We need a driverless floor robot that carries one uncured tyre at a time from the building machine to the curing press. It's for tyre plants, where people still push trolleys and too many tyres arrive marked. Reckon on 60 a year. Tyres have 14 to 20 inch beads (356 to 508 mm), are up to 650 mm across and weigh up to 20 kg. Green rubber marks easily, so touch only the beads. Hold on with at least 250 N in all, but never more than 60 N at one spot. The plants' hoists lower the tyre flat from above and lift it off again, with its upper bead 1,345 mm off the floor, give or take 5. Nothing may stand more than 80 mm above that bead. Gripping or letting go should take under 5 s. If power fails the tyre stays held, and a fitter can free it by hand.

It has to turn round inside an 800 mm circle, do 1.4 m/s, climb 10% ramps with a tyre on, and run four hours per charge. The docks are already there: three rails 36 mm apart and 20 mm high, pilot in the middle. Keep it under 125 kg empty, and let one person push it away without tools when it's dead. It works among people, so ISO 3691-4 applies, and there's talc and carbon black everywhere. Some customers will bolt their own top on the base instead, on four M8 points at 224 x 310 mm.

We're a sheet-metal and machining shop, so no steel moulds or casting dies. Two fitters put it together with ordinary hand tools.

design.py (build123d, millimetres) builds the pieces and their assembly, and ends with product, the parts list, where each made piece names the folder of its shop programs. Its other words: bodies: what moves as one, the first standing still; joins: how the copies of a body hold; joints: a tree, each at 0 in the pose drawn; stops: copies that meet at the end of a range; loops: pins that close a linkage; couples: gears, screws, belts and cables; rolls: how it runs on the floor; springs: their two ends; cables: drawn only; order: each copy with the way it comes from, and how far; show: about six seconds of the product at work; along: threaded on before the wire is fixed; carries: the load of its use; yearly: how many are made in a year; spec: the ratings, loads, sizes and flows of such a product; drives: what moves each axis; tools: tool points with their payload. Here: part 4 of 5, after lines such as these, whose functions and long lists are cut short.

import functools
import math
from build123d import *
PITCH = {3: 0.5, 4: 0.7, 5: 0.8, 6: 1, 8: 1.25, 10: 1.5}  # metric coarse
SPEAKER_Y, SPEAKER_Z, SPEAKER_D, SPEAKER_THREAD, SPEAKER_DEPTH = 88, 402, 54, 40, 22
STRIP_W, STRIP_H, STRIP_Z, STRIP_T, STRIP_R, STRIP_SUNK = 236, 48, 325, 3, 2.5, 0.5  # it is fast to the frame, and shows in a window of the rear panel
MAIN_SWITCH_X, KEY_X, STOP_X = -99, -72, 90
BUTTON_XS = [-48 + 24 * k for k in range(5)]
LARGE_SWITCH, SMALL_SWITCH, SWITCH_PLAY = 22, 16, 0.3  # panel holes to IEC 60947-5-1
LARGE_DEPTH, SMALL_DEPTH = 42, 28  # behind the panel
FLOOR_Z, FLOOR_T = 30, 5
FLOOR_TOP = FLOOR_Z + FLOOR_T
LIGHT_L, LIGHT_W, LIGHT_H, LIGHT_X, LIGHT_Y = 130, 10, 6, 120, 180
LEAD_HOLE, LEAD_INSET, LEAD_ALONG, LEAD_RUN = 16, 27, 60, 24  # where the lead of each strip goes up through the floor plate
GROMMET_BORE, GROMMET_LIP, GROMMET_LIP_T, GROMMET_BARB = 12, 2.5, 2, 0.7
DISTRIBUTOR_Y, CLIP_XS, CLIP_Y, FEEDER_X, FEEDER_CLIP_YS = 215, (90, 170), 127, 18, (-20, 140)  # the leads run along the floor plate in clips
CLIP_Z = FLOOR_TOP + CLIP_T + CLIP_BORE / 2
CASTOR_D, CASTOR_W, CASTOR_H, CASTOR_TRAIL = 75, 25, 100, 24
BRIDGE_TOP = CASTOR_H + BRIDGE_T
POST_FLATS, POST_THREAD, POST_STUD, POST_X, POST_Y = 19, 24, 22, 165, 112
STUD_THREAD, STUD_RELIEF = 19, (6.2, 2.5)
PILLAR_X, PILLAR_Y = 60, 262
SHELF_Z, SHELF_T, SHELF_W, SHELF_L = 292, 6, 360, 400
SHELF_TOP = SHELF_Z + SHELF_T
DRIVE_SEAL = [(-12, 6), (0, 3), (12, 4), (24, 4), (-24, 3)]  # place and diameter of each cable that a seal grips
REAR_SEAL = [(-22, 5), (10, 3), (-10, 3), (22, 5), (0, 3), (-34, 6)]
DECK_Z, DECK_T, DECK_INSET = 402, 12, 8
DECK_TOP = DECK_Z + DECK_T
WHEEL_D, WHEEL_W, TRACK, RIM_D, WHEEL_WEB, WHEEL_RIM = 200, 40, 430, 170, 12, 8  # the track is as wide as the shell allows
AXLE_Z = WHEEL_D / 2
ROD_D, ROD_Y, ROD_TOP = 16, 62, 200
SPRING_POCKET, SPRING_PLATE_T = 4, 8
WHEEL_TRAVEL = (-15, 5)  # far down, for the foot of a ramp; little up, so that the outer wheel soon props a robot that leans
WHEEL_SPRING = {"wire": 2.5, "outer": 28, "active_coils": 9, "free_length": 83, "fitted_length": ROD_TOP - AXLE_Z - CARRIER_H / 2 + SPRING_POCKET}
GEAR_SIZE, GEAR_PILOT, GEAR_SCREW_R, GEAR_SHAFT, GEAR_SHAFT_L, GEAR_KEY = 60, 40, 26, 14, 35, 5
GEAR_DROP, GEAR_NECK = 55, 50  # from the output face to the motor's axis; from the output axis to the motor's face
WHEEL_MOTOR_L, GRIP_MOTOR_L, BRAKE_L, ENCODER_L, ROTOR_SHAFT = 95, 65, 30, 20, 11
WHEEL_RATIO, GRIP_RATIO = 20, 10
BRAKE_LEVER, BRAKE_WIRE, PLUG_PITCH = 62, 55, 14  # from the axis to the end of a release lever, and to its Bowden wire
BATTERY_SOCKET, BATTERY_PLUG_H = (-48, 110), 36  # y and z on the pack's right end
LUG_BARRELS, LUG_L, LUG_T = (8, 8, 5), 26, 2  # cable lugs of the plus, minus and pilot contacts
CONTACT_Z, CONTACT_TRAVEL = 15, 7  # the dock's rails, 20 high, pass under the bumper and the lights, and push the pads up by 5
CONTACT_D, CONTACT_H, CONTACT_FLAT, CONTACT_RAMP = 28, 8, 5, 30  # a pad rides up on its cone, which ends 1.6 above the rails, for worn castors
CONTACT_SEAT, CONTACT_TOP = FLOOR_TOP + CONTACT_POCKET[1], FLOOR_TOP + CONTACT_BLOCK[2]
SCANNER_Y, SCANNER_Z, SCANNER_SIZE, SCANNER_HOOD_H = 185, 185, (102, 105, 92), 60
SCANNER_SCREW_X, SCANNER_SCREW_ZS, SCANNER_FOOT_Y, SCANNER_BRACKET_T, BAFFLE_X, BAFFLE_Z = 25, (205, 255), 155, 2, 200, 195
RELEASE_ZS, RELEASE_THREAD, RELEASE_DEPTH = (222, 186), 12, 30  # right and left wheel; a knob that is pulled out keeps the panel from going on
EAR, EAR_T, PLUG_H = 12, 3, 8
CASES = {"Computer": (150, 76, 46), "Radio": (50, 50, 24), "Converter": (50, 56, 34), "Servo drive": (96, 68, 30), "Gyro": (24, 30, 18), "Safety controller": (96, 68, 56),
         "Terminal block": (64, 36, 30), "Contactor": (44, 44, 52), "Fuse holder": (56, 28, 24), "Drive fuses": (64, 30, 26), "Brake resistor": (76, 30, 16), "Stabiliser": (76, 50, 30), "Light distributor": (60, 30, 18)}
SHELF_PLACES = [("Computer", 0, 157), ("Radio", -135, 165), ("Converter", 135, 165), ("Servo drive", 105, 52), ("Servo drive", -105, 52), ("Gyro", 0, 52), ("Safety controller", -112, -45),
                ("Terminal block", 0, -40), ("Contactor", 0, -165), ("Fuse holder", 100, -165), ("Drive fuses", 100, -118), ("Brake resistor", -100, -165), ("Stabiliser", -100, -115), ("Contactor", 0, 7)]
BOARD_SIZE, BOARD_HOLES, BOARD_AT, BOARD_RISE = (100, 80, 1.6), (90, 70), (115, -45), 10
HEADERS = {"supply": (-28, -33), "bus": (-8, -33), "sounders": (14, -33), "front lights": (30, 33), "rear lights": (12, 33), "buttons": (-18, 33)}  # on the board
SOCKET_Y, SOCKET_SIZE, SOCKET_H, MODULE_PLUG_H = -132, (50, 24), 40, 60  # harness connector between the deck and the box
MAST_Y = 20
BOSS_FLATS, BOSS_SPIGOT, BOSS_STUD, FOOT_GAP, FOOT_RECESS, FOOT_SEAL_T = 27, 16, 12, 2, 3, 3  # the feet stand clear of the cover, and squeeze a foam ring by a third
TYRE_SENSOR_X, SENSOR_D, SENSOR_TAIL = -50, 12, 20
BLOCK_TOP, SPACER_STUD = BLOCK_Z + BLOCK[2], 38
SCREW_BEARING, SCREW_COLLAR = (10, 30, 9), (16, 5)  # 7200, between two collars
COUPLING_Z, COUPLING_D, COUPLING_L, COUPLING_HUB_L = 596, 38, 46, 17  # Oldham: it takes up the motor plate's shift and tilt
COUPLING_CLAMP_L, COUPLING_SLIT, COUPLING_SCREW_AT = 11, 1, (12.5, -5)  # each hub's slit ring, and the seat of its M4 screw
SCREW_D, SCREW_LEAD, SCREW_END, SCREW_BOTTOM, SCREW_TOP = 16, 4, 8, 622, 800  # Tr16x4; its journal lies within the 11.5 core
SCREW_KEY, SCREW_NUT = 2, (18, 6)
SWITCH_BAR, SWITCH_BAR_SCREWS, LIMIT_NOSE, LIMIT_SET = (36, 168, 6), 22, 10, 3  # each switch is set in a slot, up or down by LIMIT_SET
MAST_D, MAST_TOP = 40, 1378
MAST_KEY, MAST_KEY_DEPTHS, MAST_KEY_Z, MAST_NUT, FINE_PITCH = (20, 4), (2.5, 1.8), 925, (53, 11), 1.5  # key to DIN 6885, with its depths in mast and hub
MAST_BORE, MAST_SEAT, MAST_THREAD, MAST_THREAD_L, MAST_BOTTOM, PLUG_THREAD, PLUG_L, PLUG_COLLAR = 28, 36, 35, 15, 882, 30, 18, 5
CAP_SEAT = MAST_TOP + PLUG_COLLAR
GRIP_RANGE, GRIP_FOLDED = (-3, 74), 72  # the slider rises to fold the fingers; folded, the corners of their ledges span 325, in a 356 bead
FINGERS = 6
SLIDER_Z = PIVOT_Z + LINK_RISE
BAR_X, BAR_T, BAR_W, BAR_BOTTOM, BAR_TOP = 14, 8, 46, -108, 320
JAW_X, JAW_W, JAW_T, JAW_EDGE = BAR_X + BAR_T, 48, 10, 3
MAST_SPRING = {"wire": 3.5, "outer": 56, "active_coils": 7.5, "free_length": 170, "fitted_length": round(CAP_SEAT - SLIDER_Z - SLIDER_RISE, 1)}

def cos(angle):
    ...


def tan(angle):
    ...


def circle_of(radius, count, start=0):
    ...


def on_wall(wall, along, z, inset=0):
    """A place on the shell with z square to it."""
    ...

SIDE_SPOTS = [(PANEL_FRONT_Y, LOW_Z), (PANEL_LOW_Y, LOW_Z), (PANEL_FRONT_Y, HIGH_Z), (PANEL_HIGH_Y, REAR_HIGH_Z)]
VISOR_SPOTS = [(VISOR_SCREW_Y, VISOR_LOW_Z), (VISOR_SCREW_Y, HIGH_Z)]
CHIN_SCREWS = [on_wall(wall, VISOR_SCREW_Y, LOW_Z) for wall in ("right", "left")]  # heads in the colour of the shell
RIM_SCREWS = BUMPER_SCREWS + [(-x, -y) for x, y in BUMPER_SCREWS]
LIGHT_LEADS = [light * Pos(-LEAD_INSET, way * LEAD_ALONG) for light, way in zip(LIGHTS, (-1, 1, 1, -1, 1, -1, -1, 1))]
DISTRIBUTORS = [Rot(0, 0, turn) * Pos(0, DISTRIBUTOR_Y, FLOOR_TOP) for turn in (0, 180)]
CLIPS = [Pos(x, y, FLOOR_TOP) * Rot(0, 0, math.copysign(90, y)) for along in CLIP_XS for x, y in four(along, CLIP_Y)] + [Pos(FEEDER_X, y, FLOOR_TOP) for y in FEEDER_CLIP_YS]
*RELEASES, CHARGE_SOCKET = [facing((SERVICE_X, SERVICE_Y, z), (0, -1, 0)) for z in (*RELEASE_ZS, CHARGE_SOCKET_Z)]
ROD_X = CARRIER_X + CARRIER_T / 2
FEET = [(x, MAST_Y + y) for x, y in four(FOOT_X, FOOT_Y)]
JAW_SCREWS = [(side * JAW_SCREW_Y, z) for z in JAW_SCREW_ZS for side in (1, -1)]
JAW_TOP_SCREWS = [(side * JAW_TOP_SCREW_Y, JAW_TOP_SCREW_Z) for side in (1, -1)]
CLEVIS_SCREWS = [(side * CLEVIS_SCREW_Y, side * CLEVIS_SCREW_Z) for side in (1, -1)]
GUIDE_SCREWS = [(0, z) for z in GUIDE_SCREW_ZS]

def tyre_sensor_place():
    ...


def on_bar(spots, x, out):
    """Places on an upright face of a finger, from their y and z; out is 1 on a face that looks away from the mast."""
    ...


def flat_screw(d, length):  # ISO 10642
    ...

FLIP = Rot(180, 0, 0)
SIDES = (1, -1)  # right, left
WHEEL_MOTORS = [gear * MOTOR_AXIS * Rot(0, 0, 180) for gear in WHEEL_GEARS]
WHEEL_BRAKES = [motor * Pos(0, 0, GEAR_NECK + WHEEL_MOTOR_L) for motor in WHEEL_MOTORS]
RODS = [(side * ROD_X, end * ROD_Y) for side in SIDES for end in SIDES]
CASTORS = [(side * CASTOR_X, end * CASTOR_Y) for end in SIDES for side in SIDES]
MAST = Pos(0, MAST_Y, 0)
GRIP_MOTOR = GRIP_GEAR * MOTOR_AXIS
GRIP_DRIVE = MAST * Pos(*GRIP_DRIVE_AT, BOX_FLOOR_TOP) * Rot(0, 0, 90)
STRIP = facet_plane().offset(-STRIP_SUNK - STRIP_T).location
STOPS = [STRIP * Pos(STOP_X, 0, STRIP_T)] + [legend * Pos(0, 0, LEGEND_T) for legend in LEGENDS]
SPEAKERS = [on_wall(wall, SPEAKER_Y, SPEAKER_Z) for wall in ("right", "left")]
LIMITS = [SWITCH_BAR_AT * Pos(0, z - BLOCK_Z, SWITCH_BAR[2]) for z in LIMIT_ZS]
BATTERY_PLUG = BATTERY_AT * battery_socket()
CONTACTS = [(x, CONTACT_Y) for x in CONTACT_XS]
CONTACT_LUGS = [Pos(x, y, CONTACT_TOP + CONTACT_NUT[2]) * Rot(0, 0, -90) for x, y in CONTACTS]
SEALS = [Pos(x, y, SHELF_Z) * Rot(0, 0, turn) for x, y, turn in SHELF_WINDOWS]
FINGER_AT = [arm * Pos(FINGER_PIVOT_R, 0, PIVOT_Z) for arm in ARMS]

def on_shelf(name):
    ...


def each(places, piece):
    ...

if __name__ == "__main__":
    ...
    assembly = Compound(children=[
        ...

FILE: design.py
        *each([finger * at for finger in FINGER_AT for at in on_bar(CLEVIS_SCREWS + GUIDE_SCREWS, JAW_X, 1)], flat_screw(4, 16)),  # Finger screw
        *each([finger * at for finger in FINGER_AT for at in on_bar(JAW_SCREWS, JAW_X + JAW_T, 1)], flat_screw(4, 16)),  # Jaw screw
        *each([finger * at for finger in FINGER_AT for at in on_bar(JAW_TOP_SCREWS, BAR_X, -1)], flat_screw(4, 20)),  # Jaw top screw
    ])


# ---------------------------------------------------------------- cables; each end is a place whose z points out of the plug
def port(name, x, lot=0, row=-1):
    """A plug in a row on top of a case."""
    _, width, height = CASES[name]
    return (on_shelf(name) + [GRIP_DRIVE])[lot] * Pos(x, row * (width / 2 - 10), height + PLUG_H)


def battery_port(x):
    """The cables leave the side of the plug's hood, upward."""
    return BATTERY_PLUG * Pos(x, SOCKET_SIZE[1] / 2, BATTERY_PLUG_H - 12) * Rot(-90, 0, 0)


def distributor_port(end, x):
    _, width, height = CASES["Light distributor"]
    return DISTRIBUTORS[end] * Pos(x, 10 - width / 2, height + PLUG_H)


def motor_port(motor, length, part, x=0):
    along = {"motor": -20, "brake": BRAKE_L / 2, "encoder": BRAKE_L + ENCODER_L / 2}[part]
    return motor * Pos(x, GEAR_SIZE / 2 + PLUG_H, GEAR_NECK + length + along) * Rot(-90, 0, 0)


def header(name, x=0):
    return Pos(*BOARD_AT, SHELF_TOP + BOARD_RISE + BOARD_SIZE[2]) * Pos(*HEADERS[name]) * Pos(x, 0)


def back_of(place, depth, x=0):
    return place * Pos(x, 0, -depth) * FLIP


def strip_back(x, depth):
    return back_of(STRIP * Pos(x, 0, STRIP_T), depth)


def barrel(k):
    return CONTACT_LUGS[k] * Pos(LUG_L, 0, LUG_BARRELS[k] / 2) * Rot(0, 90, 0)


def abutment(k):
    """Where the sheath of a Bowden cable ends on a wheel brake."""
    return WHEEL_BRAKES[k] * Pos(0, -BRAKE_WIRE) * FLIP


def light_lead(k):
    return LIGHT_LEADS[k] * Pos(LEAD_INSET - LIGHT_W / 2, 0, 1.5 - LIGHT_H) * Rot(0, -90, 0)


def over_grommet(k, up):
    """The corner from which a light's lead drops through the floor plate."""
    return (LIGHT_LEADS[k] * Pos(LEAD_INSET - LIGHT_W / 2 - LEAD_RUN, 0, FLOOR_T + GROMMET_LIP_T + 1 + up)).position


def through_seal(k, hole, up, down):
    """The corners above and below a hole of a seal in the shelf."""
    x = (DRIVE_SEAL, DRIVE_SEAL, REAR_SEAL)[k][hole][0]
    return [(SEALS[k] * Pos(x, 0, z)).position for z in (SHELF_T + GROMMET_LIP_T + up, -GROMMET_LIP_T - down)]


def side_light_cable(k, end, side):
    """From a distributor through two clips on the floor plate, clear of the tread and the castor; side: as seen on the front distributor."""
    turn, (inner, outer) = 1 - 2 * end, CLIP_XS
    corners = [(turn * side * x, turn * CLIP_Y, CLIP_Z) for x in (inner - 18, outer + 12)]
    return cable(3, "black", distributor_port(end, side * 20), 22, [*corners, over_grommet(k, 20)], LEAD_RUN, light_lead(k))


def end_light_cable(k, end, side):
    """From a distributor between the two pillars to a strip at that end."""
    turn = 1 - 2 * end
    return cable(3, "black", distributor_port(end, side * 10), 14, [(turn * side * 30, turn * (PILLAR_Y + 14), 75), over_grommet(k, 37)], LEAD_RUN, light_lead(k))


def scanner_port(x):
    return Pos(x, SCANNER_Y + 40, SCANNER_Z + SCANNER_SIZE[2])


def socket_port(x):
    return Pos(x, SOCKET_Y, DECK_TOP) * FLIP


def plug_port(x):
    return Pos(x, SOCKET_Y, DECK_TOP + SOCKET_H + MODULE_PLUG_H)

def cable(d, colour, start, lead, corners, tail, end, rides="frame", bend=4):
    """It leaves start straight for lead, and meets end straight for tail; each corner is rounded to bend diameters. rides: the body that carries its end."""
    points = [Vector(p) for p in (start.position, (start * Pos(0, 0, lead)).position, *corners, (end * Pos(0, 0, tail)).position, end.position)]
    ways = [(b - a).normalized() for a, b in zip(points, points[1:])]
    through = [("frame", points[0], ways[0])]
    for corner, into, out in zip(points[1:], ways, ways[1:]):
        half, body = into.get_angle(out) / 2, rides if corner is points[-2] else "frame"
        if half > 0.5:
            middle = [(body, corner + (out - into).normalized() * bend * d * (1 / cos(half) - 1), (into + out).normalized())] if half > 20 else []
            through += [(body, corner - into * bend * d * tan(half), into), *middle, (body, corner + out * bend * d * tan(half), out)]
    through += [(rides, points[-1], ways[-1])]
    return {"d": d, "finish": f"{colour} rubber", "through": [[body, [round(v, 2) for v in at], [round(v, 4) for v in heading]] for body, at, heading in through]}


# Rails
#   Battery, 25.6 V (20 to 29.2), 60 A: the closed pack, by its touch-proof plug, which is the isolator; plus through the 60 A fuse to the terminal block; 10 mm2 cores.
#   Charge, 29.2 V, 30 A: the plus and minus pads to the terminal block, plus through contactor 2 and a 40 A way; 6 mm2 cores. The dock itself feeds that contactor's coil,
#     by the pilot pad (brown; black back to minus), whose rail is its shortest. So the pads are dead off the dock, and a flat or switched-off robot charges on it.
#   Hand charger, 29.2 V, 15 A: the charge socket to a 20 A way of the terminal block, ahead of every switch; white, 2 x 2.5 mm2 and the inhibit core.
#   Drives, 25.6 V, 60 A peak: plus through contactor 1, and minus, to the drive fuses; from there 2 x 2.5 mm2 to each wheel drive (23 A peak, 25 A fuse)
#     and, by the module plug, to the grip drive (8 A peak, 10 A fuse).
#   Control, 25.6 V, 8 A: a 10 A way of the terminal block, through the main switch and back, to the stabiliser and the converter, which both take 18 to 36 V.
#   Regulated 24 V, 5 A: stabiliser to the light board, and to the safety controller, which feeds the scanner, the coil of contactor 1 and the logic and brake outputs of the drives.
#   Computer, 12 V, 5 A: converter to the computer, which feeds the radio and the gyro in their bus cables.
# Loads and inputs
#   Right and left wheel motor, brake and encoder: servo drives 1 and 2, by an orange, a black and a green cable each; drive 2 switches the brake resistor.
#   Grip motor, brake and encoder, both limit switches and the tyre sensor: servo drive 3 in the box, by an orange, a black, a green and three black cables.
#   Three stop buttons, key switch, scanner, the second contact of push button 5 (reset), the second output of each wheel encoder, the armature switch of each wheel brake,
#     the auxiliary contacts of both contactors and the charge socket's inhibit pole: inputs of the safety controller, by yellow cables; a blue one links it to the computer.
#     It sizes the scanner's field by the speed, and holds reversing and turning on the spot to 0.3 m/s, speed x rate of turn to 1 m/s2, and each wheel to 12 N m.
#     It gives no torque while a charger is on, or while a brake stands open with its coil off.
#     At a stop the drives brake at 1.2 m/s2; then it takes their torque off, opens contactor 1 and lets the brakes close.
#     The key's second position holds the brakes open with the torque off, for pushing; without power, the two knobs behind the rear panel do that, by Bowden cables.
#   Push buttons and their light rings, each on an output of its own: the light board, by grey cables; sounders, by black ones; floor lights, by a black one to each distributor, where each strip has its own plug.
#   The violet CAN bus joins computer, drives, gyro, board and battery.
CABLES = [
    # battery and charge rails
    cable(6, "red", battery_port(15), 124, [], 26, port("Fuse holder", 14)),
    cable(6, "red", port("Fuse holder", -14), 32, [(3, -169, 362)], 26, port("Terminal block", 3)),
    cable(6, "black", battery_port(0), 140, [(-11, -120, 372)], 36, port("Terminal block", -11)),
    cable(5, "red", port("Terminal block", 10), 44, [], 22, port("Contactor", -10, 1)),
    cable(5, "red", port("Contactor", 10, 1), 36, [*through_seal(2, 3, 94, 30)], 114, barrel(0), "plus pad"),
    cable(5, "black", port("Terminal block", -18), 34, [(-71, -29, 367), (-61, -77, 355), *through_seal(2, 0, 57, 30)], 114, barrel(1), "minus pad"),
    cable(3, "brown", port("Contactor", 16, 1), 10, [(28, -41, 375), *through_seal(2, 4, 36, 30)], 114, barrel(2), "pilot pad"),
    cable(3, "black", port("Contactor", -16, 1), 15, [], 31, port("Terminal block", -16, row=1)),
    cable(6, "white", port("Terminal block", -24, row=1), 48, [(-28, -130, 388), *through_seal(2, 5, 19, 30)], 137, back_of(CHARGE_SOCKET, SMALL_DEPTH)),
    # drive rail
    cable(6, "red", port("Terminal block", -4), 45, [], 26, port("Contactor", -10)),
    cable(6, "red", port("Contactor", 10), 28, [(10, -123, 386)], 54, port("Drive fuses", -24)),
    cable(6, "black", battery_port(-15), 100, [(160, -215, 345), (150, -150, 358)], 28, port("Drive fuses", 24)),
    cable(6, "orange", port("Drive fuses", 12), 36, [], 32, port("Servo drive", -38)),
    cable(6, "orange", port("Drive fuses", 0), 25, [(96, -21, 356)], 34, port("Servo drive", 38, 1)),
    cable(6, "orange", port("Drive fuses", -12), 6, [(76, -133, 386)], 25, socket_port(10)),
    cable(4, "white", port("Servo drive", -38, 1), 54, [(-138, -137, 383)], 7, port("Brake resistor", -26)),
    # wheel motors, brakes and encoders
    cable(6, "orange", port("Servo drive", -26), 25, [*through_seal(0, 0, 62, 38), (-41, 145, 251), (-41, 158, 206)], 11, motor_port(WHEEL_MOTORS[0], WHEEL_MOTOR_L, "motor"), "right suspension"),
    cable(3, "black", port("Servo drive", -16), 14, [*through_seal(0, 1, 50, 40), (85, 30, 238), (23, 30, 235)], 16, motor_port(WHEEL_MOTORS[0], WHEEL_MOTOR_L, "brake", -PLUG_PITCH / 2), "right suspension"),
    cable(4, "green", port("Servo drive", -8), 38, [*through_seal(0, 2, 61, 30), (107, 177, 250), (39, 179, 239)], 30, motor_port(WHEEL_MOTORS[0], WHEEL_MOTOR_L, "encoder", -PLUG_PITCH / 2), "right suspension"),
    cable(6, "orange", port("Servo drive", 26, 1), 28, [*through_seal(1, 0, 84, 8), (-36, 102, 251), (20, 83, 193)], 4, motor_port(WHEEL_MOTORS[1], WHEEL_MOTOR_L, "motor"), "left suspension"),
    cable(3, "black", port("Servo drive", 16, 1), 15, [*through_seal(1, 1, 53, 32), (33, 123, 245), (38, 118, 203)], 3, motor_port(WHEEL_MOTORS[1], WHEEL_MOTOR_L, "brake", -PLUG_PITCH / 2), "left suspension"),
    cable(4, "green", port("Servo drive", 8, 1), 18, [*through_seal(1, 2, 54, 52), (-97, 37, 237), (-21, 37, 237)], 18, motor_port(WHEEL_MOTORS[1], WHEEL_MOTOR_L, "encoder", -PLUG_PITCH / 2), "left suspension"),
    # Bowden cables of the brake releases
    cable(5, "grey", back_of(RELEASES[0], RELEASE_DEPTH), 165, [(137, -50, 200)], 30, abutment(0), "right suspension", 10),
    cable(5, "grey", back_of(RELEASES[1], RELEASE_DEPTH), 100, [], 25, abutment(1), "left suspension", 10),
    # control rails and buses
    cable(4, "grey", port("Terminal block", -25), 33, [(-23, -222, 356), (-23, -222, 317)], 18, strip_back(MAIN_SWITCH_X, LARGE_DEPTH)),
    cable(4, "grey", port("Terminal block", 17), 24, [(68, -48, 372), (69, 140, 372)], 21, port("Converter", 12)),
    cable(4, "grey", port("Terminal block", 24), 14, [], 37, port("Stabiliser", 24)),
    cable(4, "grey", port("Stabiliser", -24), 44, [], 18, port("Safety controller", -42)),
    cable(4, "grey", port("Stabiliser", 0), 17, [], 40, header("supply")),
    cable(4, "grey", port("Converter", -12), 12, [(123, 129, 370)], 18, port("Computer", 64)),
    cable(4, "blue", port("Computer", -64), 18, [], 40, port("Radio", 0)),
    cable(4, "blue", port("Computer", 12), 18, [], 93, scanner_port(12)),
    cable(3, "violet", port("Computer", 0), 14, [], 42, port("Gyro", 0)),
    cable(3, "violet", port("Computer", 50), 14, [], 30, port("Servo drive", 4)),
    cable(3, "violet", port("Computer", -50), 14, [], 30, port("Servo drive", -4, 1)),
    cable(3, "violet", port("Servo drive", 26), 14, [], 41, header("bus")),
    cable(3, "violet", port("Servo drive", -26, 1), 14, [(-59, 4, 351), (-30, -205, 345), (110, -225, 345)], 100, battery_port(-22)),
    cable(3, "violet", port("Computer", -24), 13, [], 21, socket_port(0)),
    # safety circuit
    cable(4, "yellow", port("Safety controller", 14), 18, [(-14, -68, 380)], 72, scanner_port(-12)),
    cable(3, "yellow", port("Safety controller", 21), 14, [(-4, -95, 377)], 22, port("Contactor", 0)),
    cable(3, "yellow", port("Safety controller", 35), 16, [], 32, port("Contactor", 0, 1)),
    cable(3, "yellow", port("Safety controller", 42), 14, [], 23, port("Servo drive", 14)),
    cable(3, "yellow", port("Safety controller", -7), 14, [], 32, port("Servo drive", -14, 1)),
    cable(4, "yellow", port("Safety controller", -21), 30, [(-124, -220, 392), (90, -220, 392)], 21, strip_back(STOP_X, LARGE_DEPTH)),
    cable(3, "yellow", port("Safety controller", -35), 15, [(-136, -239, 364)], 15, strip_back(KEY_X, SMALL_DEPTH)),
    cable(3, "yellow", port("Safety controller", -28), 20, [(-124, -186, 363), (44, -226, 381)], 15, strip_back(BUTTON_XS[4] - 4, SMALL_DEPTH)),
    cable(4, "yellow", port("Safety controller", 7), 34, [(-114, -132, 396)], 18, socket_port(-10)),
    cable(4, "blue", port("Safety controller", 0), 24, [], 34, port("Computer", -37)),
    cable(4, "yellow", port("Safety controller", 28), 18, [*through_seal(0, 3, 89, 26), (111, 214, 268), (22, 167, 275)], 30, motor_port(WHEEL_MOTORS[0], WHEEL_MOTOR_L, "encoder", PLUG_PITCH / 2), "right suspension"),
    cable(4, "yellow", port("Safety controller", -14), 24, [*through_seal(1, 3, 80, 24), (-109, 20, 255), (-10, 20, 255)], 28, motor_port(WHEEL_MOTORS[1], WHEEL_MOTOR_L, "encoder", PLUG_PITCH / 2), "left suspension"),
    cable(3, "yellow", port("Safety controller", 38, row=1), 11, [*through_seal(0, 4, 116, 34), (72, 147, 284), (12, 158, 194)], 7, motor_port(WHEEL_MOTORS[0], WHEEL_MOTOR_L, "brake", PLUG_PITCH / 2), "right suspension"),
    cable(3, "yellow", port("Safety controller", 24, row=1), 16, [*through_seal(1, 4, 85, 5), (-65, 63, 241), (-24, 64, 226)], 12, motor_port(WHEEL_MOTORS[1], WHEEL_MOTOR_L, "brake", PLUG_PITCH / 2), "left suspension"),
    cable(3, "yellow", port("Safety controller", 31, row=1), 8, [], 73, port("Terminal block", -6, row=1)),
    # buttons, sounders and floor lights
    cable(3, "grey", header("buttons", -8), 14, [(-34, -22, 332)], 4, strip_back(BUTTON_XS[0], SMALL_DEPTH)),
    cable(3, "grey", header("buttons", -4), 17, [(43, -26, 327), (18, -237, 319)], 17, strip_back(BUTTON_XS[1], SMALL_DEPTH)),
    cable(3, "grey", header("buttons", 0), 18, [(45, -35, 335), (22, -238, 325)], 13, strip_back(BUTTON_XS[2], SMALL_DEPTH)),
    cable(3, "grey", header("buttons", 4), 14, [(99, -73, 324), (44, -78, 324)], 4, strip_back(BUTTON_XS[3], SMALL_DEPTH)),
    cable(3, "grey", header("buttons", 8), 14, [(103, -101, 324), (48, -101, 324)], 3, strip_back(BUTTON_XS[4] + 4, SMALL_DEPTH)),
    cable(3, "black", header("sounders", 2.5), 90, [(132, 85, 399)], 3, back_of(SPEAKERS[0], SPEAKER_DEPTH)),
    cable(3, "black", header("sounders", -2.5), 89, [(126, 85, 399)], 4, back_of(SPEAKERS[1], SPEAKER_DEPTH)),
    cable(3, "black", header("front lights"), 30, [*through_seal(2, 1, 40, 30), *[(FEEDER_X, y, z) for y, z in ((-80, CLIP_Z), (5, CLIP_Z), (28, 73), (92, 73), (115, CLIP_Z), (160, CLIP_Z))], (0, 180, 75)], 14, distributor_port(0, 0)),
    cable(3, "black", header("rear lights"), 20, [*through_seal(2, 2, 30, 30), (-10, -80, 75)], 14, distributor_port(1, 0)),
    *[side_light_cable(k, end, side) for k, end, side in ((0, 0, 1), (4, 0, -1), (5, 1, 1), (1, 1, -1))],
    *[end_light_cable(k, end, side) for k, end, side in ((2, 0, 1), (3, 0, -1), (7, 1, 1), (6, 1, -1))],
    # gripper module
    cable(7, "orange", plug_port(0), 52, [], 30, port("Servo drive", -36, 2)),
    cable(6, "orange", port("Servo drive", 12, 2), 39, [(-65, 115, 592)], 26, motor_port(GRIP_MOTOR, GRIP_MOTOR_L, "motor")),
    cable(3, "black", port("Servo drive", 24, 2), 37, [], 15, motor_port(GRIP_MOTOR, GRIP_MOTOR_L, "brake")),
    cable(4, "green", port("Servo drive", 36, 2), 39, [(-60, 175, 586)], 18, motor_port(GRIP_MOTOR, GRIP_MOTOR_L, "encoder")),
    cable(3, "black", port("Servo drive", -2, 2), 47, [(0, -56, 583)], 14, LIMITS[0] * Pos(0, 0, SENSOR_TAIL)),
    cable(3, "black", port("Servo drive", -12, 2), 48, [(-8, -56, 584)], 14, LIMITS[1] * Pos(0, 0, SENSOR_TAIL)),
    cable(3, "black", port("Servo drive", -22, 2), 267, [], 7, back_of(MAST * tyre_sensor_place(), SENSOR_TAIL)),
    cable(4, "yellow", plug_port(14), 70, [(63, -132, 584), (63, 20, 584)], 28, back_of(STOPS[1], LARGE_DEPTH)),
    cable(4, "yellow", plug_port(-14), 58, [(-63, 20, 572)], 28, back_of(STOPS[2], LARGE_DEPTH)),
]

# ---------------------------------------------------------------- the product
ALUMINIUM, STEEL, TURNED_STEEL, STAINLESS, SHAFT_STEEL = "aluminium 6061-T6", "mild steel S235", "free-cutting steel 11SMnPb30", "stainless steel 304", "hardened shaft steel"
SHELL_WHITE, BOX_BLACK = "#e6e2d8 plastic", "#222428 paint"
MADE = {
    ("ABS", SHELL_WHITE): ["Top cover", "Right panel", "Left panel", "Rear panel", "Chin"],
    ("ABS", "#0b0c0e plastic"): ["Visor"],
    ("HDPE", "#303236 plastic"): ["Bumper"],
    ("acrylic", "white plastic"): ["Reflector"],
    ("PA6", "#e2d8c0 plastic"): ["Jaw"],
    ("acetal (POM)", "black plastic"): ["Contact block"],
    ("acetal (POM)", "#b8b8b4 plastic"): ["Link spacer"],
    (STEEL, BOX_BLACK): ["Floor plate", "Scanner bracket"],
    ("steel DC01", BOX_BLACK): ["Side wall", "End wall", "Front wall", "Hood"],
    (STEEL, "zinc steel"): ["Castor bridge", "Spring plate", "Low bracket", "Seam bracket", "Visor bracket", "Corner hanger", "Long hanger", "Short hanger", "Strip bracket", "Service bracket", "Battery tray", "Battery strap", "Bearing cap", "Rod key"],
    (TURNED_STEEL, "zinc steel"): ["Pillar", "Frame post", "Deck spacer", "Deck boss", "Box foot", "Motor spacer", "Clamp washer", "Mast plug", "Bearing spacer", "Screw collar"],
    ("steel C45", "blackened steel"): ["Axle", "Pull rod"],
    ("steel C45", "chrome"): ["Mast"],
    (SHAFT_STEEL, "steel"): ["Suspension rod", "Guide rod"],
    ("aluminium 7075-T6", "aluminium"): ["Outer link", "Inner link"],  # 195 MPa across the middle holes when a hand pulls either end of a finger aside with 150 N; it yields at 500
    ("stainless steel 420", "stainless steel"): ["Hub pin", "Long pin", "Short pin"],  # bar bought quenched and tempered, 600 MPa yield
    ("spring steel", "blackened steel"): ["Wheel spring", "Mast spring", "Contact spring"],
    ("brass C360", "nickel"): ["Charging contact"],
    (ALUMINIUM, "aluminium"): ["Carrier", "Wheel", "Adapter", "Shelf", "Deck", "Box floor", "Box post", "Head plate", "Motor plate", "Bearing block", "Carriage", "Switch bar", "Mast flange", "Fixed hub", "Slider", "Finger bar", "Clevis"],
    (ALUMINIUM, "#2a2c30 anodised"): ["Control strip", "Lower plate", "Upper plate", "Cap", "Finger guide"],
    ("FR4", "green"): ["Light board"],
}
STANDARD = {
    "ISO7380 M3x6": ["Board screw"], "ISO7380 M4x6": ["End wall screw"], "ISO7380 M4x8": ["Distributor screw", "Cable clip screw", "Case screw"], "ISO7380 M4x10": ["Socket screw", "Grip drive screw", "Bearing cap screw"],
    "ISO7380 M5x8": ["Service bracket screw", "Edge screw"], "ISO7380 M5x10": ["Bracket screw", "Scanner screw", "Bush screw"], "ISO7380 M5x12": ["Side wall screw", "Strip bracket screw"], "ISO7380 M5x16": ["Bumper screw", "Bridge bracket screw"], "ISO7380 M5x18": ["Hanger screw"],
    "ISO7380 M8x10": ["Castor screw"], "ISO7380 M8x20": ["Rod screw", "Pillar screw"],
    "ISO4762 M4x16": ["Coupling screw"], "ISO4762 M5x6": ["Flag screw"], "ISO4762 M5x12": ["Wheel gearbox screw"], "ISO4762 M5x16": ["Grip gearbox screw", "Switch bar screw"], "ISO4762 M5x20": ["Lead nut screw"], "ISO4762 M5x40": ["Contact block screw"],
    "ISO4762 M6x10": ["Strap screw", "Scanner bracket screw"], "ISO4762 M6x18": ["Wheel screw"], "ISO4762 M6x20": ["Adapter screw"], "ISO4762 M6x30": ["Flange screw"],
    "ISO4762 M8x25": ["Motor plate screw"], "ISO4762 M8x30": ["Box post screw", "Deck screw"], "ISO4762 M8x70": ["Foot screw"],
    "ISO10642 M4x16": ["Finger screw", "Jaw screw", "Rod key screw"], "ISO10642 M4x20": ["Jaw top screw"], "ISO10642 M6x30": ["Plate screw", "Hub screw"], "ISO10642 M8x25": ["Bridge screw"], "ISO10642 M8x30": ["Head plate screw"], "ISO10642 M10x35": ["Cap screw"],
    "ISO4032 M8": ["Contact nut"], "ISO2338 8x40": ["Dowel"], "CLINCH M4": ["Clinch nut"], "MAGNET 15x3": ["Panel magnet"],
    "DIN6799 6": ["Hub pin clip", "Long pin clip", "Short pin clip"], "BEARING 6005": ["Wheel bearing outer ring", "Wheel bearing inner ring"],
}
WHEEL_UNIT = "brushless gear motor 24 V 200 W 3000 rpm, right-angle planetary gearbox 20:1, spring brake 0.5 N m with self-resetting release lever and armature switch, safety encoder 1024 lines with two outputs"
GRIP_UNIT = "brushless gear motor 24 V 100 W 3000 rpm, right-angle planetary gearbox 10:1, spring brake 1 N m with self-resetting release lever, hollow-shaft encoder 1024 lines, hexagon socket in the tail"
CASTOR_UNIT = "ball-race swivel castor, 75 mm polyurethane wheel, 100 mm high on a four-hole plate, 75 kg"
SCREW_UNIT = "lead screw Tr16x4 with bronze flange nut, ends machined"
COUPLING_SIZE = "Oldham coupling 38 x 46, 8 N m rated, 16 N m peak, for 1.5 mm of offset and 1 degree"
SCANNER_UNIT = "safety laser scanner 24 V 6 W, 270 degrees"
STOP_UNIT = "emergency stop button 22 mm, 30 mm head, yellow bezel, twist release, 2 NC"
PANEL_SCREW = "flanged button head screw ISO 7380-2, M5 x 8"
ANGULAR_UNIT = "angular contact ball bearing 7200, 10 x 30 x 9"


def thread(male, d, start, end, pitch=None):
    """start and end are points, or heights on the piece's z axis."""
    start, end = ([0, 0, at] if isinstance(at, (int, float)) else list(at) for at in (start, end))
    return {"male": male, "d": d, "pitch": pitch or PITCH[d], "from": start, "to": end}


def bought(name, material, finish, grams, *threads):
    return {"bought": name, "material": material, "finish": finish, "grams": grams, **({"threads": list(threads)} if threads else {})}


def gear_motor(use, unit, stator_grams, rotor_grams):
    return {
        f"{use} gearbox case": bought(unit, "aluminium", "aluminium", 1150, *[thread(False, 5, (x, y, 0), (x, y, -10)) for x, y in circle_of(GEAR_SCREW_R, 4, 45)]),
        f"{use} gearbox output": bought(unit, "steel", "steel", 150), f"{use} gearbox input": bought(unit, "steel", "steel", 85),
        f"{use} motor stator": bought(unit, "steel", "black paint", stator_grams), f"{use} motor rotor": bought(unit, "steel", "steel", rotor_grams),
        f"{use} brake": bought(unit, "steel", "zinc steel", 400), f"{use} encoder": bought(unit, "aluminium", "black plastic", 80),
    }


COUPLING_THREAD = thread(False, 4, *[(COUPLING_SCREW_AT[0], y, COUPLING_CLAMP_L / 2) for y in (COUPLING_SLIT / 2, round(math.sqrt((COUPLING_D / 2) ** 2 - COUPLING_SCREW_AT[0] ** 2), 1))])
PIECES = {name: {"folder": name.lower().replace(" ", "_"), "material": material, "finish": finish} for (material, finish), names in MADE.items() for name in names}
BRIGHT_SCREWS = ["Plate screw", "Flange screw", "End wall screw", "Edge screw", "Finger screw", "Jaw screw", "Jaw top screw", "Hub screw"]
PIECES |= {name: {"bought": size, **({"finish": "zinc steel"} if name in BRIGHT_SCREWS else {})} for size, names in STANDARD.items() for name in names}
PIECES |= gear_motor("Wheel", WHEEL_UNIT, 950, 350) | gear_motor("Grip", GRIP_UNIT, 600, 250) | {
    "Castor plate": bought(CASTOR_UNIT, "zinc steel", "zinc steel", 153), "Castor fork": bought(CASTOR_UNIT, "zinc steel", "zinc steel", 194), "Castor wheel": bought(CASTOR_UNIT, "rubber", "grey", 87),
    "Tread": bought("polyurethane tread ring 200 x 40, bore 170, for bonding", "TPU", "#8a4a20 plastic", 420),
    "Ball bush": bought("linear ball bush LME16L, 16 x 26 x 68", "steel", "steel", 115),
    "Bush washer": bought("large washer ISO 7093 M5, 15 x 1", "steel", "zinc steel", 1.2), "Foot washer": bought("heavy washer DIN 7349 M8, 21 x 4", "steel", "zinc steel", 9),
    "Cross pin": bought("slotted spring pin ISO 8752 8 x 60, heavy duty, 42.76 kN", "spring steel", "blackened steel", 14),
    "Grommet": bought("push-in rubber grommet for a 16 mm hole, 12 mm bore, 5 mm panel", "rubber", "black rubber", 1.3),
    "Drive cable seal": bought("split cable entry seal for a 90 x 24 window, cables of 6, 2 x 4 and 2 x 3 mm", "rubber", "black rubber", 26),
    "Rear cable seal": bought("split cable entry seal for a 90 x 24 window, cables of 6, 2 x 5 and 3 x 3 mm", "rubber", "black rubber", 26),
    "Cable clip": bought("nylon P-clip 3 mm, 10 wide, M4", "PA6", "black plastic", 0.5) | {"flexible": True},
    "Light distributor": bought("four-way plug distributor 24 V 2 A, keyed 4-pole sockets", "PA6", "black plastic", 50),
    "Battery pad": bought("self-adhesive EPDM foam strip 220 x 50 x 4.5", "foam", "black rubber", 7), "Foot seal": bought("EPDM foam washer 16 x 28 x 3", "foam", "black rubber", 0.2),
    "Axle circlip": bought("external circlip DIN 471, 25 x 1.2", "spring steel", "blackened steel", 2) | {"flexible": True},
    "Rebound buffer": bought("rubber stop buffer 30 x 5 with M8 stud", "rubber", "black rubber", 16, thread(True, 8, 0, -FLOOR_T)),
    "Bump buffer": bought("polyurethane stop buffer 30 x 50, 95 Shore A, with M8 stud", "TPU", "#8a4a20 plastic", 55, thread(True, 8, 0, -SPRING_PLATE_T)),
    "Floor light": bought("sealed RGB LED strip 24 V 2 W, 130 mm, self-adhesive", "PC", "#2848ff plastic", 12),
    "Battery": bought("closed lithium iron phosphate battery pack 25.6 V 40 Ah 60 A with management, protection, thermistor, fuse and CAN", "ABS", "dark grey plastic", 10500),
    "Battery plug": bought("keyed latching touch-proof battery plug with hood, 2 power and 4 signal poles, 80 A", "PA6", "grey plastic", 70),
    "Contact lug": bought("tubular cable lug 6 mm2, M8", "copper", "tin", 6), "Pilot lug": bought("tubular cable lug 1.5 mm2, M8", "copper", "tin", 4),
    "Charge socket": bought("keyed touch-proof charge socket M22, 2 power poles 20 A and an inhibit pole", "PA6", "black plastic", 20, thread(True, LARGE_SWITCH, 0, -16, 1.5)),
    "Charge socket nut": bought("panel nut M22 x 1.5", "PA6", "grey plastic", 2, thread(False, LARGE_SWITCH, 0, 5, 1.5)),
    "Release knob": bought("turn-to-lock pull control for a Bowden wire, M12 panel guide, 15 mm stroke", "zinc alloy", "red paint", 45, thread(True, RELEASE_THREAD, 0, -15, 1)),
    "Release nut": bought("panel nut M12 x 1", "brass", "nickel", 3, thread(False, RELEASE_THREAD, 0, 3, 1)),
    "Panel screw": bought(PANEL_SCREW, "steel", "zinc steel", 2.6, thread(True, 5, 0, -8)), "Chin screw": bought(PANEL_SCREW, "steel", "#e6e2d8 paint", 2.6, thread(True, 5, 0, -8)),
    "Crank plug": bought("hole plug 12 mm, flat head 15.5, panel 0.8 to 3.2", "PA6", "#222428 plastic", 0.5) | {"flexible": True},
    "Stop legend": bought("emergency stop legend plate 60 mm for a 22 mm button", "PC", "yellow plastic", 3),
    "Scanner": bought(SCANNER_UNIT, "aluminium", "yellow paint", 950,
                      *[thread(False, 5, (side * SCANNER_SCREW_X, 0, z - SCANNER_Z), (side * SCANNER_SCREW_X, 10, z - SCANNER_Z)) for side in SIDES for z in SCANNER_SCREW_ZS]),
    "Scanner window": bought(SCANNER_UNIT, "PC", "black plastic", 250),
    "Computer": bought("navigation computer 12 V 20 W with heat sink, CAN and Ethernet", "aluminium", "dark grey paint", 800),
    "Radio": bought("WLAN client module 12 V 3 W", "aluminium", "blue paint", 110),
    "Converter": bought("DC/DC converter 12 V 60 W, input 18 to 36 V", "aluminium", "aluminium", 190),
    "Stabiliser": bought("regulated DC/DC converter 24 V 120 W, input 18 to 36 V", "aluminium", "aluminium", 260),
    "Servo drive": bought("brushless servo drive 24 V 12 A, 30 A peak, CAN, safe torque off and safely limited torque, brake chopper and brake output", "aluminium", "black paint", 320),
    "Gyro": bought("rate gyro module 12 V 0.5 W, CAN", "aluminium", "red paint", 35),
    "Safety controller": bought("safety controller 24 V 5 W with two encoder inputs, speed monitoring, Ethernet and relay outputs", "PC", "yellow plastic", 420),
    "Terminal block": bought("fused distribution terminal block 60 A", "PA6", "grey plastic", 140),
    "Contactor": bought("DC contactor 80 A, 24 V coil for 18 to 32 V, with auxiliary contact", "PA6", "black plastic", 220),
    "Fuse holder": bought("bolt-down fuse 60 A 58 V in its holder", "PA6", "black plastic", 70),
    "Drive fuses": bought("fuse block with minus bar, blade fuses 25 A, 25 A and 10 A", "PA6", "black plastic", 90),
    "Brake resistor": bought("braking resistor 2.2 ohm 100 W", "aluminium", "aluminium", 110),
    "Standoff": bought("hexagon standoff M3 x 10, male and female", "brass", "brass", 2.5, thread(True, 3, 0, -SHELF_T), thread(False, 3, BOARD_RISE, BOARD_RISE - 7)),
    "Module socket": bought("keyed panel socket, 2 power and 12 signal poles, 25 A", "PA6", "grey plastic", 60),
    "Module plug": bought("keyed latching plug with hood, 2 power and 12 signal poles, 25 A", "PA6", "grey plastic", 80),
    "Speaker": bought("panel sounder 24 V 2 W, M40", "ABS", "black plastic", 45, thread(True, SPEAKER_THREAD, 0, -16, 1.5)),
    "Speaker nut": bought("ring nut M40 x 1.5", "PA6", "black plastic", 4, thread(False, SPEAKER_THREAD, 0, 5, 1.5)),
    "Main switch": bought("compact selector switch 22 mm, 2 positions, 24 V 10 A", "PA6", "dark grey plastic", 35, thread(True, LARGE_SWITCH, 0, -16, 1.5)),
    "Key switch": bought("panel key switch 16 mm, 2 positions", "zinc alloy", "chrome", 30, thread(True, SMALL_SWITCH, 0, -15, 1)),
    "Push button": bought("stainless push button M16 with 24 V light ring, 2 NO", STAINLESS, "stainless steel", 16, thread(True, SMALL_SWITCH, 0, -15, 1)),
    "Stop button": bought(STOP_UNIT, "PA6", "yellow plastic", 42, thread(True, LARGE_SWITCH, 0, -16, 1.5)), "Stop button head": bought(STOP_UNIT, "PA6", "red plastic", 9),
    "Small switch nut": bought("panel nut M16 x 1", "brass", "nickel", 2.4, thread(False, SMALL_SWITCH, 0, 3, 1)),
    "Large switch nut": bought("panel nut M22 x 1.5", "PA6", "grey plastic", 2, thread(False, LARGE_SWITCH, 0, 5, 1.5)),
    "Tyre sensor": bought("photoelectric sensor 24 V, range 600 mm, in a ball swivel with M12 stem", STAINLESS, "stainless steel", 30, thread(True, SENSOR_D, 0, -SENSOR_TAIL, 1)),
    "Limit switch": bought("inductive proximity switch M12, 24 V, 4 mm", "brass", "nickel", 25, thread(True, SENSOR_D, 0, -LIMIT_NOSE, 1)),
    "Sensor nut": bought("panel nut M12 x 1", "brass", "nickel", 3, thread(False, SENSOR_D, 0, 3, 1)),
    "Coupling": bought(f"keyed clamp hub, bore 14, of an {COUPLING_SIZE}", "aluminium", "aluminium", 44, COUPLING_THREAD),
    "Coupling driven hub": bought(f"keyed clamp hub, bore 8, of an {COUPLING_SIZE}", "aluminium", "aluminium", 49, COUPLING_THREAD),
    "Coupling disc": bought(f"through-bored acetal disc of an {COUPLING_SIZE}", "acetal", "black plastic", 10),
    "Screw bearing outer ring": bought(ANGULAR_UNIT, "steel", "steel", 20), "Screw bearing inner ring": bought(ANGULAR_UNIT, "steel", "steel", 10),
    "Screw lock nut": bought("lock nut M10 x 1", "steel", "blackened steel", 8, thread(False, SCREW_BEARING[0], 0, SCREW_NUT[1], 1)),
    "Lead screw": bought(SCREW_UNIT, "steel", "steel", 210, thread(True, SCREW_BEARING[0], COUPLING_Z + COUPLING_L, BLOCK_TOP - 2 * SCREW_BEARING[2] - SCREW_COLLAR[1] + 2, 1)), "Lead nut": bought(SCREW_UNIT, "bronze", "bronze", 210),
    "Guide bush": bought("wrapped bush 16 x 18 x 20, PTFE lined", "bronze", "bronze", 8),
    "Rod wiper": bought("rod wiper seal 25 x 33 x 5", "rubber NBR", "black rubber", 3),
    "Mast key": bought("parallel key DIN6885 A 4 x 4 x 20", "steel C45", "steel", 2.4),
    "Mast nut": bought("self-locking slotted nut GUK M35 x 1.5, 53 x 11", "steel", "zinc steel", 85, thread(False, MAST_THREAD, 0, MAST_NUT[1], FINE_PITCH)),
    "Slider bush": bought("wrapped bush 40 x 44 x 20, PTFE lined", "bronze", "bronze", 40),
    "Outer link bush": bought("dry polymer plain bush 8 x 10 x 6", "acetal", "grey plastic", 0.3),
    "Inner link bush": bought("dry polymer plain bush 8 x 10 x 10", "acetal", "grey plastic", 0.4),
}
MAST_L = MAST_TOP - MAST_BOTTOM
PIECES["Mast"]["threads"] = [thread(True, MAST_THREAD, 0, MAST_THREAD_L, FINE_PITCH), thread(False, PLUG_THREAD, MAST_L, MAST_L - PLUG_L, FINE_PITCH)]
PIECES["Mast plug"]["threads"] = [thread(True, PLUG_THREAD, -PLUG_L, -4, FINE_PITCH), thread(False, 10, PLUG_COLLAR, -PLUG_L)]
for name, length in (("Pillar", CASTOR_H - FLOOR_TOP), ("Frame post", SHELF_Z - BRIDGE_TOP)):
    PIECES[name]["threads"] = [thread(False, 8, length, length - POST_THREAD)]
for name, stud in (("Frame post", POST_STUD), ("Deck spacer", POST_STUD), ("Motor spacer", SPACER_STUD)):
    PIECES[name].setdefault("threads", []).append(thread(True, 8, -stud, STUD_THREAD - stud))
PIECES["Guide rod"]["threads"] = [thread(False, 8, 0, POST_THREAD)]
PIECES["Deck boss"]["threads"] = [thread(True, 8, -BOSS_STUD, -STUD_RELIEF[1])]
PIECES["Deck"]["threads"] = [thread(False, 8, (x, y, DECK_T), (x, y, 0)) for x, y in FEET]


def copies(name, count, lot=0):
    """Names of count copies: the first lot of them, or a later one."""
    return [f"{name}-{lot * count + k + 1}" for k in range(count)]


def ones(*names, lot=0):
    return [f"{name}-{lot + 1}" for name in names]


def point(place):
    return [round(v, 3) for v in place.position]


def way(place, local=(0, 0, 1)):
    """A direction of a place, in the product's frame."""
    return [round(v, 6) for v in (place * Pos(*local)).position - place.position]


def put(names, source=(0, 0, 1), travel=40):
    return {"put": [names] if isinstance(names, str) else names, "from": list(source), "travel": travel}


def group(name, first, *steps):
    return {"group": name, "steps": [{"put": [first] if isinstance(first, str) else first}, *steps]}


def hinge(name, on, at, axis, **more):
    return {"name": name, "type": "hinge", "on": on, "moves": name, "at": list(at), "axis": list(axis), **more}


def gear_motor_parts(use, lot=0):
    return ones(*[f"{use} {part}" for part in ("gearbox case", "gearbox output", "gearbox input", "motor stator", "motor rotor", "brake", "encoder")], lot=lot)


BELOW, AHEAD, ASTERN, RIGHT, LEFT = (0, 0, -1), (0, 1, 0), (0, -1, 0), (1, 0, 0), (-1, 0, 0)
bodies = {"frame": ["Floor plate-1"]}
joints, loops, couples, stops, springs, drives = [], [], [], [], [], []
joins = [[light, "Floor plate-1", "glue"] for light in copies("Floor light", 8)]
joins += [[hidden, "Chin-1", "glue"] for hidden in copies("Low bracket", 2)] + [["Battery pad-1", "Battery strap-1", "glue"]]
for magnet, steel in zip(copies("Panel magnet", 4), copies("Low bracket", 2, 1) + copies("Long hanger", 2, 2)):  # 4 x 28 N; the strip locates the panel, which is peeled off from the notch in its foot
    joins += [[magnet, "Rear panel-1", "glue"], [magnet, steel, "magnet"]]
joins += [[nut, f"Side wall-{k + 1}", "press"] for k in range(2) for nut in copies("Clinch nut", 4, k)] + [[dowel, "Head plate-1", "press"] for dowel in copies("Dowel", 2)]
joins += [[tile, wall, "glue"] for tile, wall in zip(copies("Reflector", 5), ["Side wall-1"] * 2 + ["Side wall-2"] * 2 + ["Front wall-1"])] + [["Crank plug-1", "Front wall-1", "snap"]]
joins += [["Module plug-1", "Module socket-1", "press"], ["Battery plug-1", "Battery-1", "press"]]  # each is held by a latch inside the bought pair
joins += [["Rod wiper-1", "Head plate-1", "press"], ["Cross pin-1", "Slider-1", "press"]]
joins += [["Coupling-1", "Grip gearbox output-1", "clamp"], ["Coupling driven hub-1", "Lead screw-1", "clamp"]]
joins += [[liner, "Carriage-1", "press"] for liner in copies("Guide bush", 2)] + [[liner, "Slider-1", "press"] for liner in copies("Slider bush", 2)]

# Each charging pad slides in the block, between its spigot and its lower nut.
lugs = copies("Contact lug", 2) + ["Pilot lug-1"]
for k, (name, (x, y), lug) in enumerate(zip(("plus pad", "minus pad", "pilot pad"), CONTACTS, lugs)):
    pad, nut = ones("Charging contact", "Contact nut", lot=k)
    bodies[name] = [pad, nut, lug, f"Contact nut-{k + 1 + len(CONTACTS)}"]
    joints += [{"name": name, "type": "slide", "on": "frame", "moves": name, "at": [x, y, CONTACT_TOP], "axis": [0, 0, 1], "range": [0, CONTACT_TRAVEL]}]
    stops += [{"joint": name, "at": at, "between": [part, "Contact block-1"]} for at, part in ((0, nut), (CONTACT_TRAVEL, pad))]
    springs += [{"copy": f"Contact spring-{k + 1}", "from": ["frame", [x, y, CONTACT_SEAT]], "to": [name, [x, y, CONTACT_Z + CONTACT_H]]}]

# Chassis. Screws in metal go in with medium threadlocker; those of the covers and of the electric terminals go in dry.
order = [
    {"put": ["Floor plate-1"]}, put(copies("Grommet", 8)), put(copies("Floor light", 8), BELOW), put(copies("Bumper", 2)), put(copies("Bumper screw", len(RIM_SCREWS)), BELOW),
    put(copies("Low bracket", 4) + copies("Seam bracket", 2)), put(copies("Bracket screw", 12), BELOW),
    put(copies("Light distributor", 2) + copies("Cable clip", len(CLIPS))), put(copies("Distributor screw", 4) + copies("Cable clip screw", len(CLIPS))),
    group("charging contacts", "Contact block-1", put(copies("Contact spring", 3), BELOW), put(copies("Charging contact", 3), BELOW, 80), put(copies("Contact nut", 3)), put(lugs), put(copies("Contact nut", 3, 1))),
    put("@charging contacts", travel=60), put(copies("Contact block screw", 2), travel=50),
    *[step for k in range(8) for step in (put(ones("Pillar", lot=k)), put(ones("Pillar screw", lot=k), BELOW))],
]
for k, (x, y) in enumerate(CASTORS):
    swivel, wheel = f"castor swivel {k + 1}", f"castor wheel {k + 1}"
    bodies |= {swivel: ones("Castor fork", lot=k), wheel: ones("Castor wheel", lot=k)}
    joints += [hinge(swivel, "frame", (x, y, CASTOR_H), (0, 0, 1)), hinge(wheel, swivel, (x, y - CASTOR_TRAIL, CASTOR_D / 2), LEFT)]
for k, (end, angles) in enumerate((("front", "Visor bracket"), ("rear", "Corner hanger"))):
    castors = [put(ones("Castor plate", "Castor fork", "Castor wheel", lot=2 * k + n), BELOW) for n in range(2)]
    order += [group(f"{end} bridge", ones("Castor bridge", lot=k), *castors, put(copies("Castor screw", 8, k), BELOW), put(copies(angles, 2), BELOW), put(copies("Bridge bracket screw", 4, k))),
              put(f"@{end} bridge", travel=120)]
order += [put(copies("Bridge screw", 4)), put(copies("Frame post", 4)),
          put(copies("Rebound buffer", 2)), put(copies("Suspension rod", 4)), put(copies("Rod screw", 4), BELOW),
          group("scanner", "Scanner bracket-1", put(ones("Scanner", "Scanner window"), AHEAD), put(copies("Scanner screw", 4), ASTERN)), put("@scanner", travel=200), put(copies("Scanner bracket screw", 2))]

# Drive modules. 0.64 N m x 20 x 0.85 gives 10.8 N m; 3,000 rpm / 20 on a 200 mm wheel gives 1.57 m/s.
# Two springs press each wheel down with 128 N; with its own weight it bears 198 N and grips for 15 N m. That leaves 705 N of the empty robot on the castors, 900 N with a tyre.
# Loaded, the castors of one end lift at 900 N x 0.184 m = 165 N m. The centre of mass is 0.55 m up: the drives, held to 12 N m, give 132 N m there, and the brakes
# (2 x 0.5 x 20 / 0.1 = 200 N, 235 N with the gears' friction) 129 N m. The inner castors lift at 117 N m, and a bend at 1 m/s2 gives 73 N m.
# Pushed from the side, the empty robot leans from 90 to 110 N m on; at about 4 degrees the outer wheel meets its hard buffer, and props it up to 215 N m (150 N at the jaws' tips).
# On 12% the loaded robot pulls 155 N. The brakes hold 1.3 times that, and with the gears' friction stop it from full speed in 2 m downhill and 0.7 m on the level.
# At the foot of such a ramp the wheels drop 12.3, and still bear 130 N each; at its crest it rolls over on their buffers, at creep speed.
for k, (side, name) in enumerate(zip(SIDES, ("right", "left"))):
    suspension, wheel, rotor = f"{name} suspension", f"{name} wheel", f"{name} wheel rotor"
    carrier, outward, inward = f"Carrier-{k + 1}", (side, 0, 0), (-side, 0, 0)
    outer_rings, inner_rings = copies("Wheel bearing outer ring", 2, k), copies("Wheel bearing inner ring", 2, k)
    bodies[suspension] = (ones("Carrier", "Bearing spacer", "Adapter", "Wheel gearbox case", "Wheel motor stator", "Wheel brake", "Wheel encoder", lot=k)
                          + copies("Ball bush", 2, k) + copies("Bush washer", 2, k) + copies("Bush screw", 2, k) + outer_rings + copies("Adapter screw", 3, k) + copies("Wheel gearbox screw", 4, k))
    bodies[wheel] = ones("Axle", "Axle circlip", "Wheel", "Tread", "Wheel gearbox output", lot=k) + inner_rings + copies("Wheel screw", 6, k)
    bodies[rotor] = ones("Wheel motor rotor", "Wheel gearbox input", lot=k)
    joins += [[*ones("Tread", "Wheel", lot=k), "glue"]]
    joints += [{"name": suspension, "type": "slide", "on": "frame", "moves": suspension, "at": [side * ROD_X, 0, AXLE_Z], "axis": [0, 0, 1], "range": list(WHEEL_TRAVEL)},
               hinge(wheel, suspension, (side * TRACK / 2, 0, AXLE_Z), LEFT), hinge(rotor, suspension, point(WHEEL_MOTORS[k]), way(WHEEL_MOTORS[k]))]
    stops += [{"joint": suspension, "at": at, "between": [carrier, f"{pad} buffer-{k + 1}"]} for at, pad in zip(WHEEL_TRAVEL, ("Rebound", "Bump"))]
    springs += [{"copy": spring, "from": ["frame", [x, y, ROD_TOP]], "to": [suspension, [x, y, ROD_TOP - WHEEL_SPRING["fitted_length"]]]} for spring, (x, y) in zip(copies("Wheel spring", 2, k), RODS[2 * k:])]
    couples += [{"follows": rotor, "drive": wheel, "ratio": side * WHEEL_RATIO, "between": ones("Wheel gearbox input", "Wheel gearbox output", lot=k), "unit": True}]
    drives += [{"joint": wheel, "by": ones("Wheel motor stator", "Wheel motor rotor", lot=k), "rated": 10.8, "peak": 25, "speed": 900, "brake": True}]
    order += [
        group(f"{name} gear motor", gear_motor_parts("Wheel", k), put(ones("Adapter", lot=k), outward), put(copies("Wheel gearbox screw", 4, k), outward)),
        group(f"{name} tyre", ones("Wheel", lot=k), put(ones("Tread", lot=k), outward, 50)),
        group(f"{name} drive", carrier, put(copies("Ball bush", 2, k), BELOW, 80), put(copies("Bush washer", 2, k), BELOW), put(copies("Bush screw", 2, k), BELOW),
              put([outer_rings[1], inner_rings[1]], inward, 50), put(ones("Bearing spacer", lot=k), inward),
              put([outer_rings[0], inner_rings[0]], inward), put(ones("Axle", lot=k), outward, 60), put(ones("Axle circlip", lot=k), inward, 10), put(f"@{name} gear motor", inward, 50),
              put(copies("Adapter screw", 3, k), inward, 22), put(f"@{name} tyre", outward), put(copies("Wheel screw", 6, k), outward)),
        put(f"@{name} drive", travel=320), put(copies("Wheel spring", 2, k), travel=80),
        group(f"{name} spring plate", ones("Spring plate", lot=k), put(ones("Bump buffer", lot=k), BELOW)), put(f"@{name} spring plate", travel=80),
    ]

# Battery, control gear, deck and shell
shelf_units = [f"{name}-{sum(other[0] == name for other in SHELF_PLACES[:k + 1])}" for k, (name, _, _) in enumerate(SHELF_PLACES)]
order += [
    put(copies("Rod screw", 4, 1)), put("Battery tray-1"), put("Battery-1", travel=190),
    group("strap", "Battery strap-1", put("Battery pad-1", BELOW)), put("@strap", travel=190), put(copies("Strap screw", 2)), put("Battery plug-1", RIGHT, 20),
    group("service bracket", "Service bracket-1", put(copies("Release knob", 2) + ["Charge socket-1"], ASTERN), put(copies("Release nut", 2) + ["Charge socket nut-1"], AHEAD)),
    group("control gear", "Shelf-1", put("@service bracket", BELOW), put(copies("Service bracket screw", 2), BELOW), put(copies("Drive cable seal", 2) + ["Rear cable seal-1"]), put(shelf_units),
          put(copies("Case screw", 2 * len(SHELF_PLACES))), put(copies("Standoff", 4)), put("Light board-1"), put(copies("Board screw", 4))),
    put("@control gear", travel=140), put(copies("Deck spacer", 4)),
    group("control strip", "Strip bracket-1", put("Control strip-1", way(STRIP)), put(ones("Main switch", "Key switch") + copies("Push button", 5), way(STRIP), 50), put(ones("Stop button", "Stop button head"), way(STRIP), 50),
          put(copies("Small switch nut", 6) + copies("Large switch nut", 2), way(STRIP, BELOW))),
    group("deck", "Deck-1", put(copies("Long hanger", 6) + copies("Short hanger", 2), BELOW), put(copies("Hanger screw", 16)), put("@control strip", BELOW), put(copies("Strip bracket screw", 2), BELOW, 20),
          put("Module socket-1"), put(copies("Socket screw", 2)), put(copies("Deck boss", 4))),
    put("@deck", travel=120), put(copies("Deck screw", 4)), put("Chin-1", AHEAD, 160), *[put(screw_name, way(at)) for screw_name, at in zip(copies("Chin screw", 2), CHIN_SCREWS)], put("Visor-1", AHEAD, 160),
    group("rear panel", "Rear panel-1", put(copies("Panel magnet", 4), AHEAD)),
    put("@rear panel", ASTERN, 100), put("Right panel-1", RIGHT, 120), put("Left panel-1", LEFT, 120),
    *[put(f"Panel screw-{k + 1}", way(on_wall(wall, y, z))) for k, (wall, (y, z)) in enumerate((wall, spot) for wall in ("right", "left") for spot in SIDE_SPOTS + VISOR_SPOTS)],
    group("top cover", "Top cover-1", *[step for k, at in enumerate(SPEAKERS) for step in (put(ones("Speaker", lot=k), way(at)), put(ones("Speaker nut", lot=k), way(at, BELOW), 22))]),
    put("@top cover", travel=100), put(copies("Foot seal", 4)), put(copies("Box foot", 4)),
]

# Box and actuator. 0.32 N m x 10 x 0.9 on a Tr16x4 screw at 35% gives 1,500 N; 300 rpm gives 20 mm/s.
# When it grips, servo drive 3 limits the pull by the slider's height: to 770 N in a 14 inch bead, and 350 N in a 20 inch one.
# Without power, a finger holds the brake's lever and a hexagon key turns the rotor, with under 0.2 N m: each turn moves the slider 0.4, and 28 turns free a tyre.
# The coupling's driving hub is clamped last: once the motor plate is fast, it is slid up until a feeler gauge gives the disc its end float.
screw_rings = [ones("Screw bearing outer ring", "Screw bearing inner ring", lot=k) for k in range(2)]
bodies["grip"] = (ones("Carriage", "Flag screw", "Lead nut", "Pull rod", "Rod key", "Cross pin", "Slider") + copies("Rod key screw", 4) + copies("Lead nut screw", 4) + copies("Guide bush", 2) + copies("Slider bush", 2)
                  + copies("Short pin", FINGERS) + copies("Short pin clip", FINGERS))
bodies["lead screw"] = ones("Lead screw", "Screw lock nut", "Coupling", "Coupling disc", "Coupling driven hub", "Grip gearbox output") + copies("Coupling screw", 2) + copies("Screw bearing inner ring", 2) + copies("Screw collar", 2)
bodies["grip rotor"] = ones("Grip motor rotor", "Grip gearbox input")
joints += [{"name": "grip", "type": "slide", "on": "frame", "moves": "grip", "at": [0, MAST_Y, SLIDER_Z], "axis": [0, 0, 1], "range": list(GRIP_RANGE)},
           hinge("lead screw", "frame", (0, MAST_Y, BLOCK_TOP), (0, 0, 1)), hinge("grip rotor", "frame", point(GRIP_MOTOR), way(GRIP_MOTOR))]
stops += [{"joint": "grip", "at": at, "between": ["Cross pin-1", "Mast-1"]} for at in GRIP_RANGE]
springs += [{"copy": "Mast spring-1", "from": ["frame", [0, MAST_Y, CAP_SEAT]], "to": ["grip", [0, MAST_Y, CAP_SEAT - MAST_SPRING["fitted_length"]]]}]
couples += [{"follows": "lead screw", "drive": "grip", "ratio": -360 / SCREW_LEAD, "between": ["Lead screw-1", "Lead nut-1"], "unit": True},
            {"follows": "grip rotor", "drive": "lead screw", "ratio": GRIP_RATIO, "between": ["Grip gearbox input-1", "Grip gearbox output-1"], "unit": True}]
drives += [{"joint": "grip", "by": ["Grip motor stator-1", "Grip motor rotor-1"], "rated": 1500, "peak": 2500, "speed": 20, "brake": True}]
sensor_way = way(tyre_sensor_place())
order += [
    group("box frame", "Box floor-1", put(copies("Box post", 4)), put(copies("Box post screw", 4), BELOW), put("Servo drive-3"), put(copies("Grip drive screw", 2))),
    put("@box frame"), put(copies("Foot washer", 4)), put(copies("Foot screw", 4), travel=80), put("Module plug-1", travel=70),
    group("screw bearings", "Bearing block-1", put(screw_rings[1]), put(screw_rings[0]), put("Bearing cap-1"), put(copies("Bearing cap screw", 4))),
    group("grip motor", gear_motor_parts("Grip"), put("Motor plate-1", travel=50), put(copies("Grip gearbox screw", 4)), put("Coupling-1"), put("Coupling disc-1")),
    group("carriage", "Carriage-1", put(copies("Guide bush", 2), BELOW), put("Flag screw-1", ASTERN)),
    group("limit switches", "Switch bar-1", put(copies("Limit switch", 2), ASTERN), put(["Sensor nut-2", "Sensor nut-3"], AHEAD)),
    group("head plate", "Head plate-1", put("Rod wiper-1"), put(copies("Dowel", 2))),
    group("actuator", ones("Lead screw", "Lead nut"), put("@carriage", travel=120), put(copies("Lead nut screw", 4), BELOW), put("Screw collar-1", BELOW, 70), put("@screw bearings", BELOW, 70), put("Screw collar-2", BELOW),
          put("Screw lock nut-1", BELOW), put("Coupling driven hub-1", BELOW), put("Coupling screw-2", ASTERN), put(copies("Guide rod", 2), travel=80), put(copies("Motor spacer", 2), BELOW, 50),
          put("@grip motor", BELOW, 50), put(copies("Motor plate screw", 2), BELOW), put("Coupling screw-1", ASTERN),
          put("Pull rod-1", travel=100), put("Rod key-1", AHEAD, 50), put(copies("Rod key screw", 4)), put("@limit switches", ASTERN), put(copies("Switch bar screw", 2), ASTERN), put("@head plate", travel=450), put(copies("Head plate screw", 2, 2))),
    put("@actuator", travel=340), put(copies("Head plate screw", 4)),
    group("hood", "Hood-1", put("Tyre sensor-1", sensor_way), put("Sensor nut-1", [-v for v in sensor_way], 30)),
]
for k, outward in enumerate((RIGHT, LEFT)):
    nuts = [put(copies("Clinch nut", 2, 2 * k + n), inside) for n, inside in enumerate((ASTERN, AHEAD) if k == 0 else (AHEAD, ASTERN))]
    order += [group(f"box side {k + 1}", ones("Side wall", lot=k), *nuts, put(ones("Stop legend", lot=k), outward), put(ones("Stop button", "Stop button head", lot=k + 1), outward, 50), put(f"Large switch nut-{k + 3}", (LEFT, RIGHT)[k], 50), put(copies("Reflector", 2, k), outward)),
              put(f"@box side {k + 1}", outward, 60), put([f"Side wall screw-{n}" for n in ((1, 4), (2, 3))[k]], outward)]
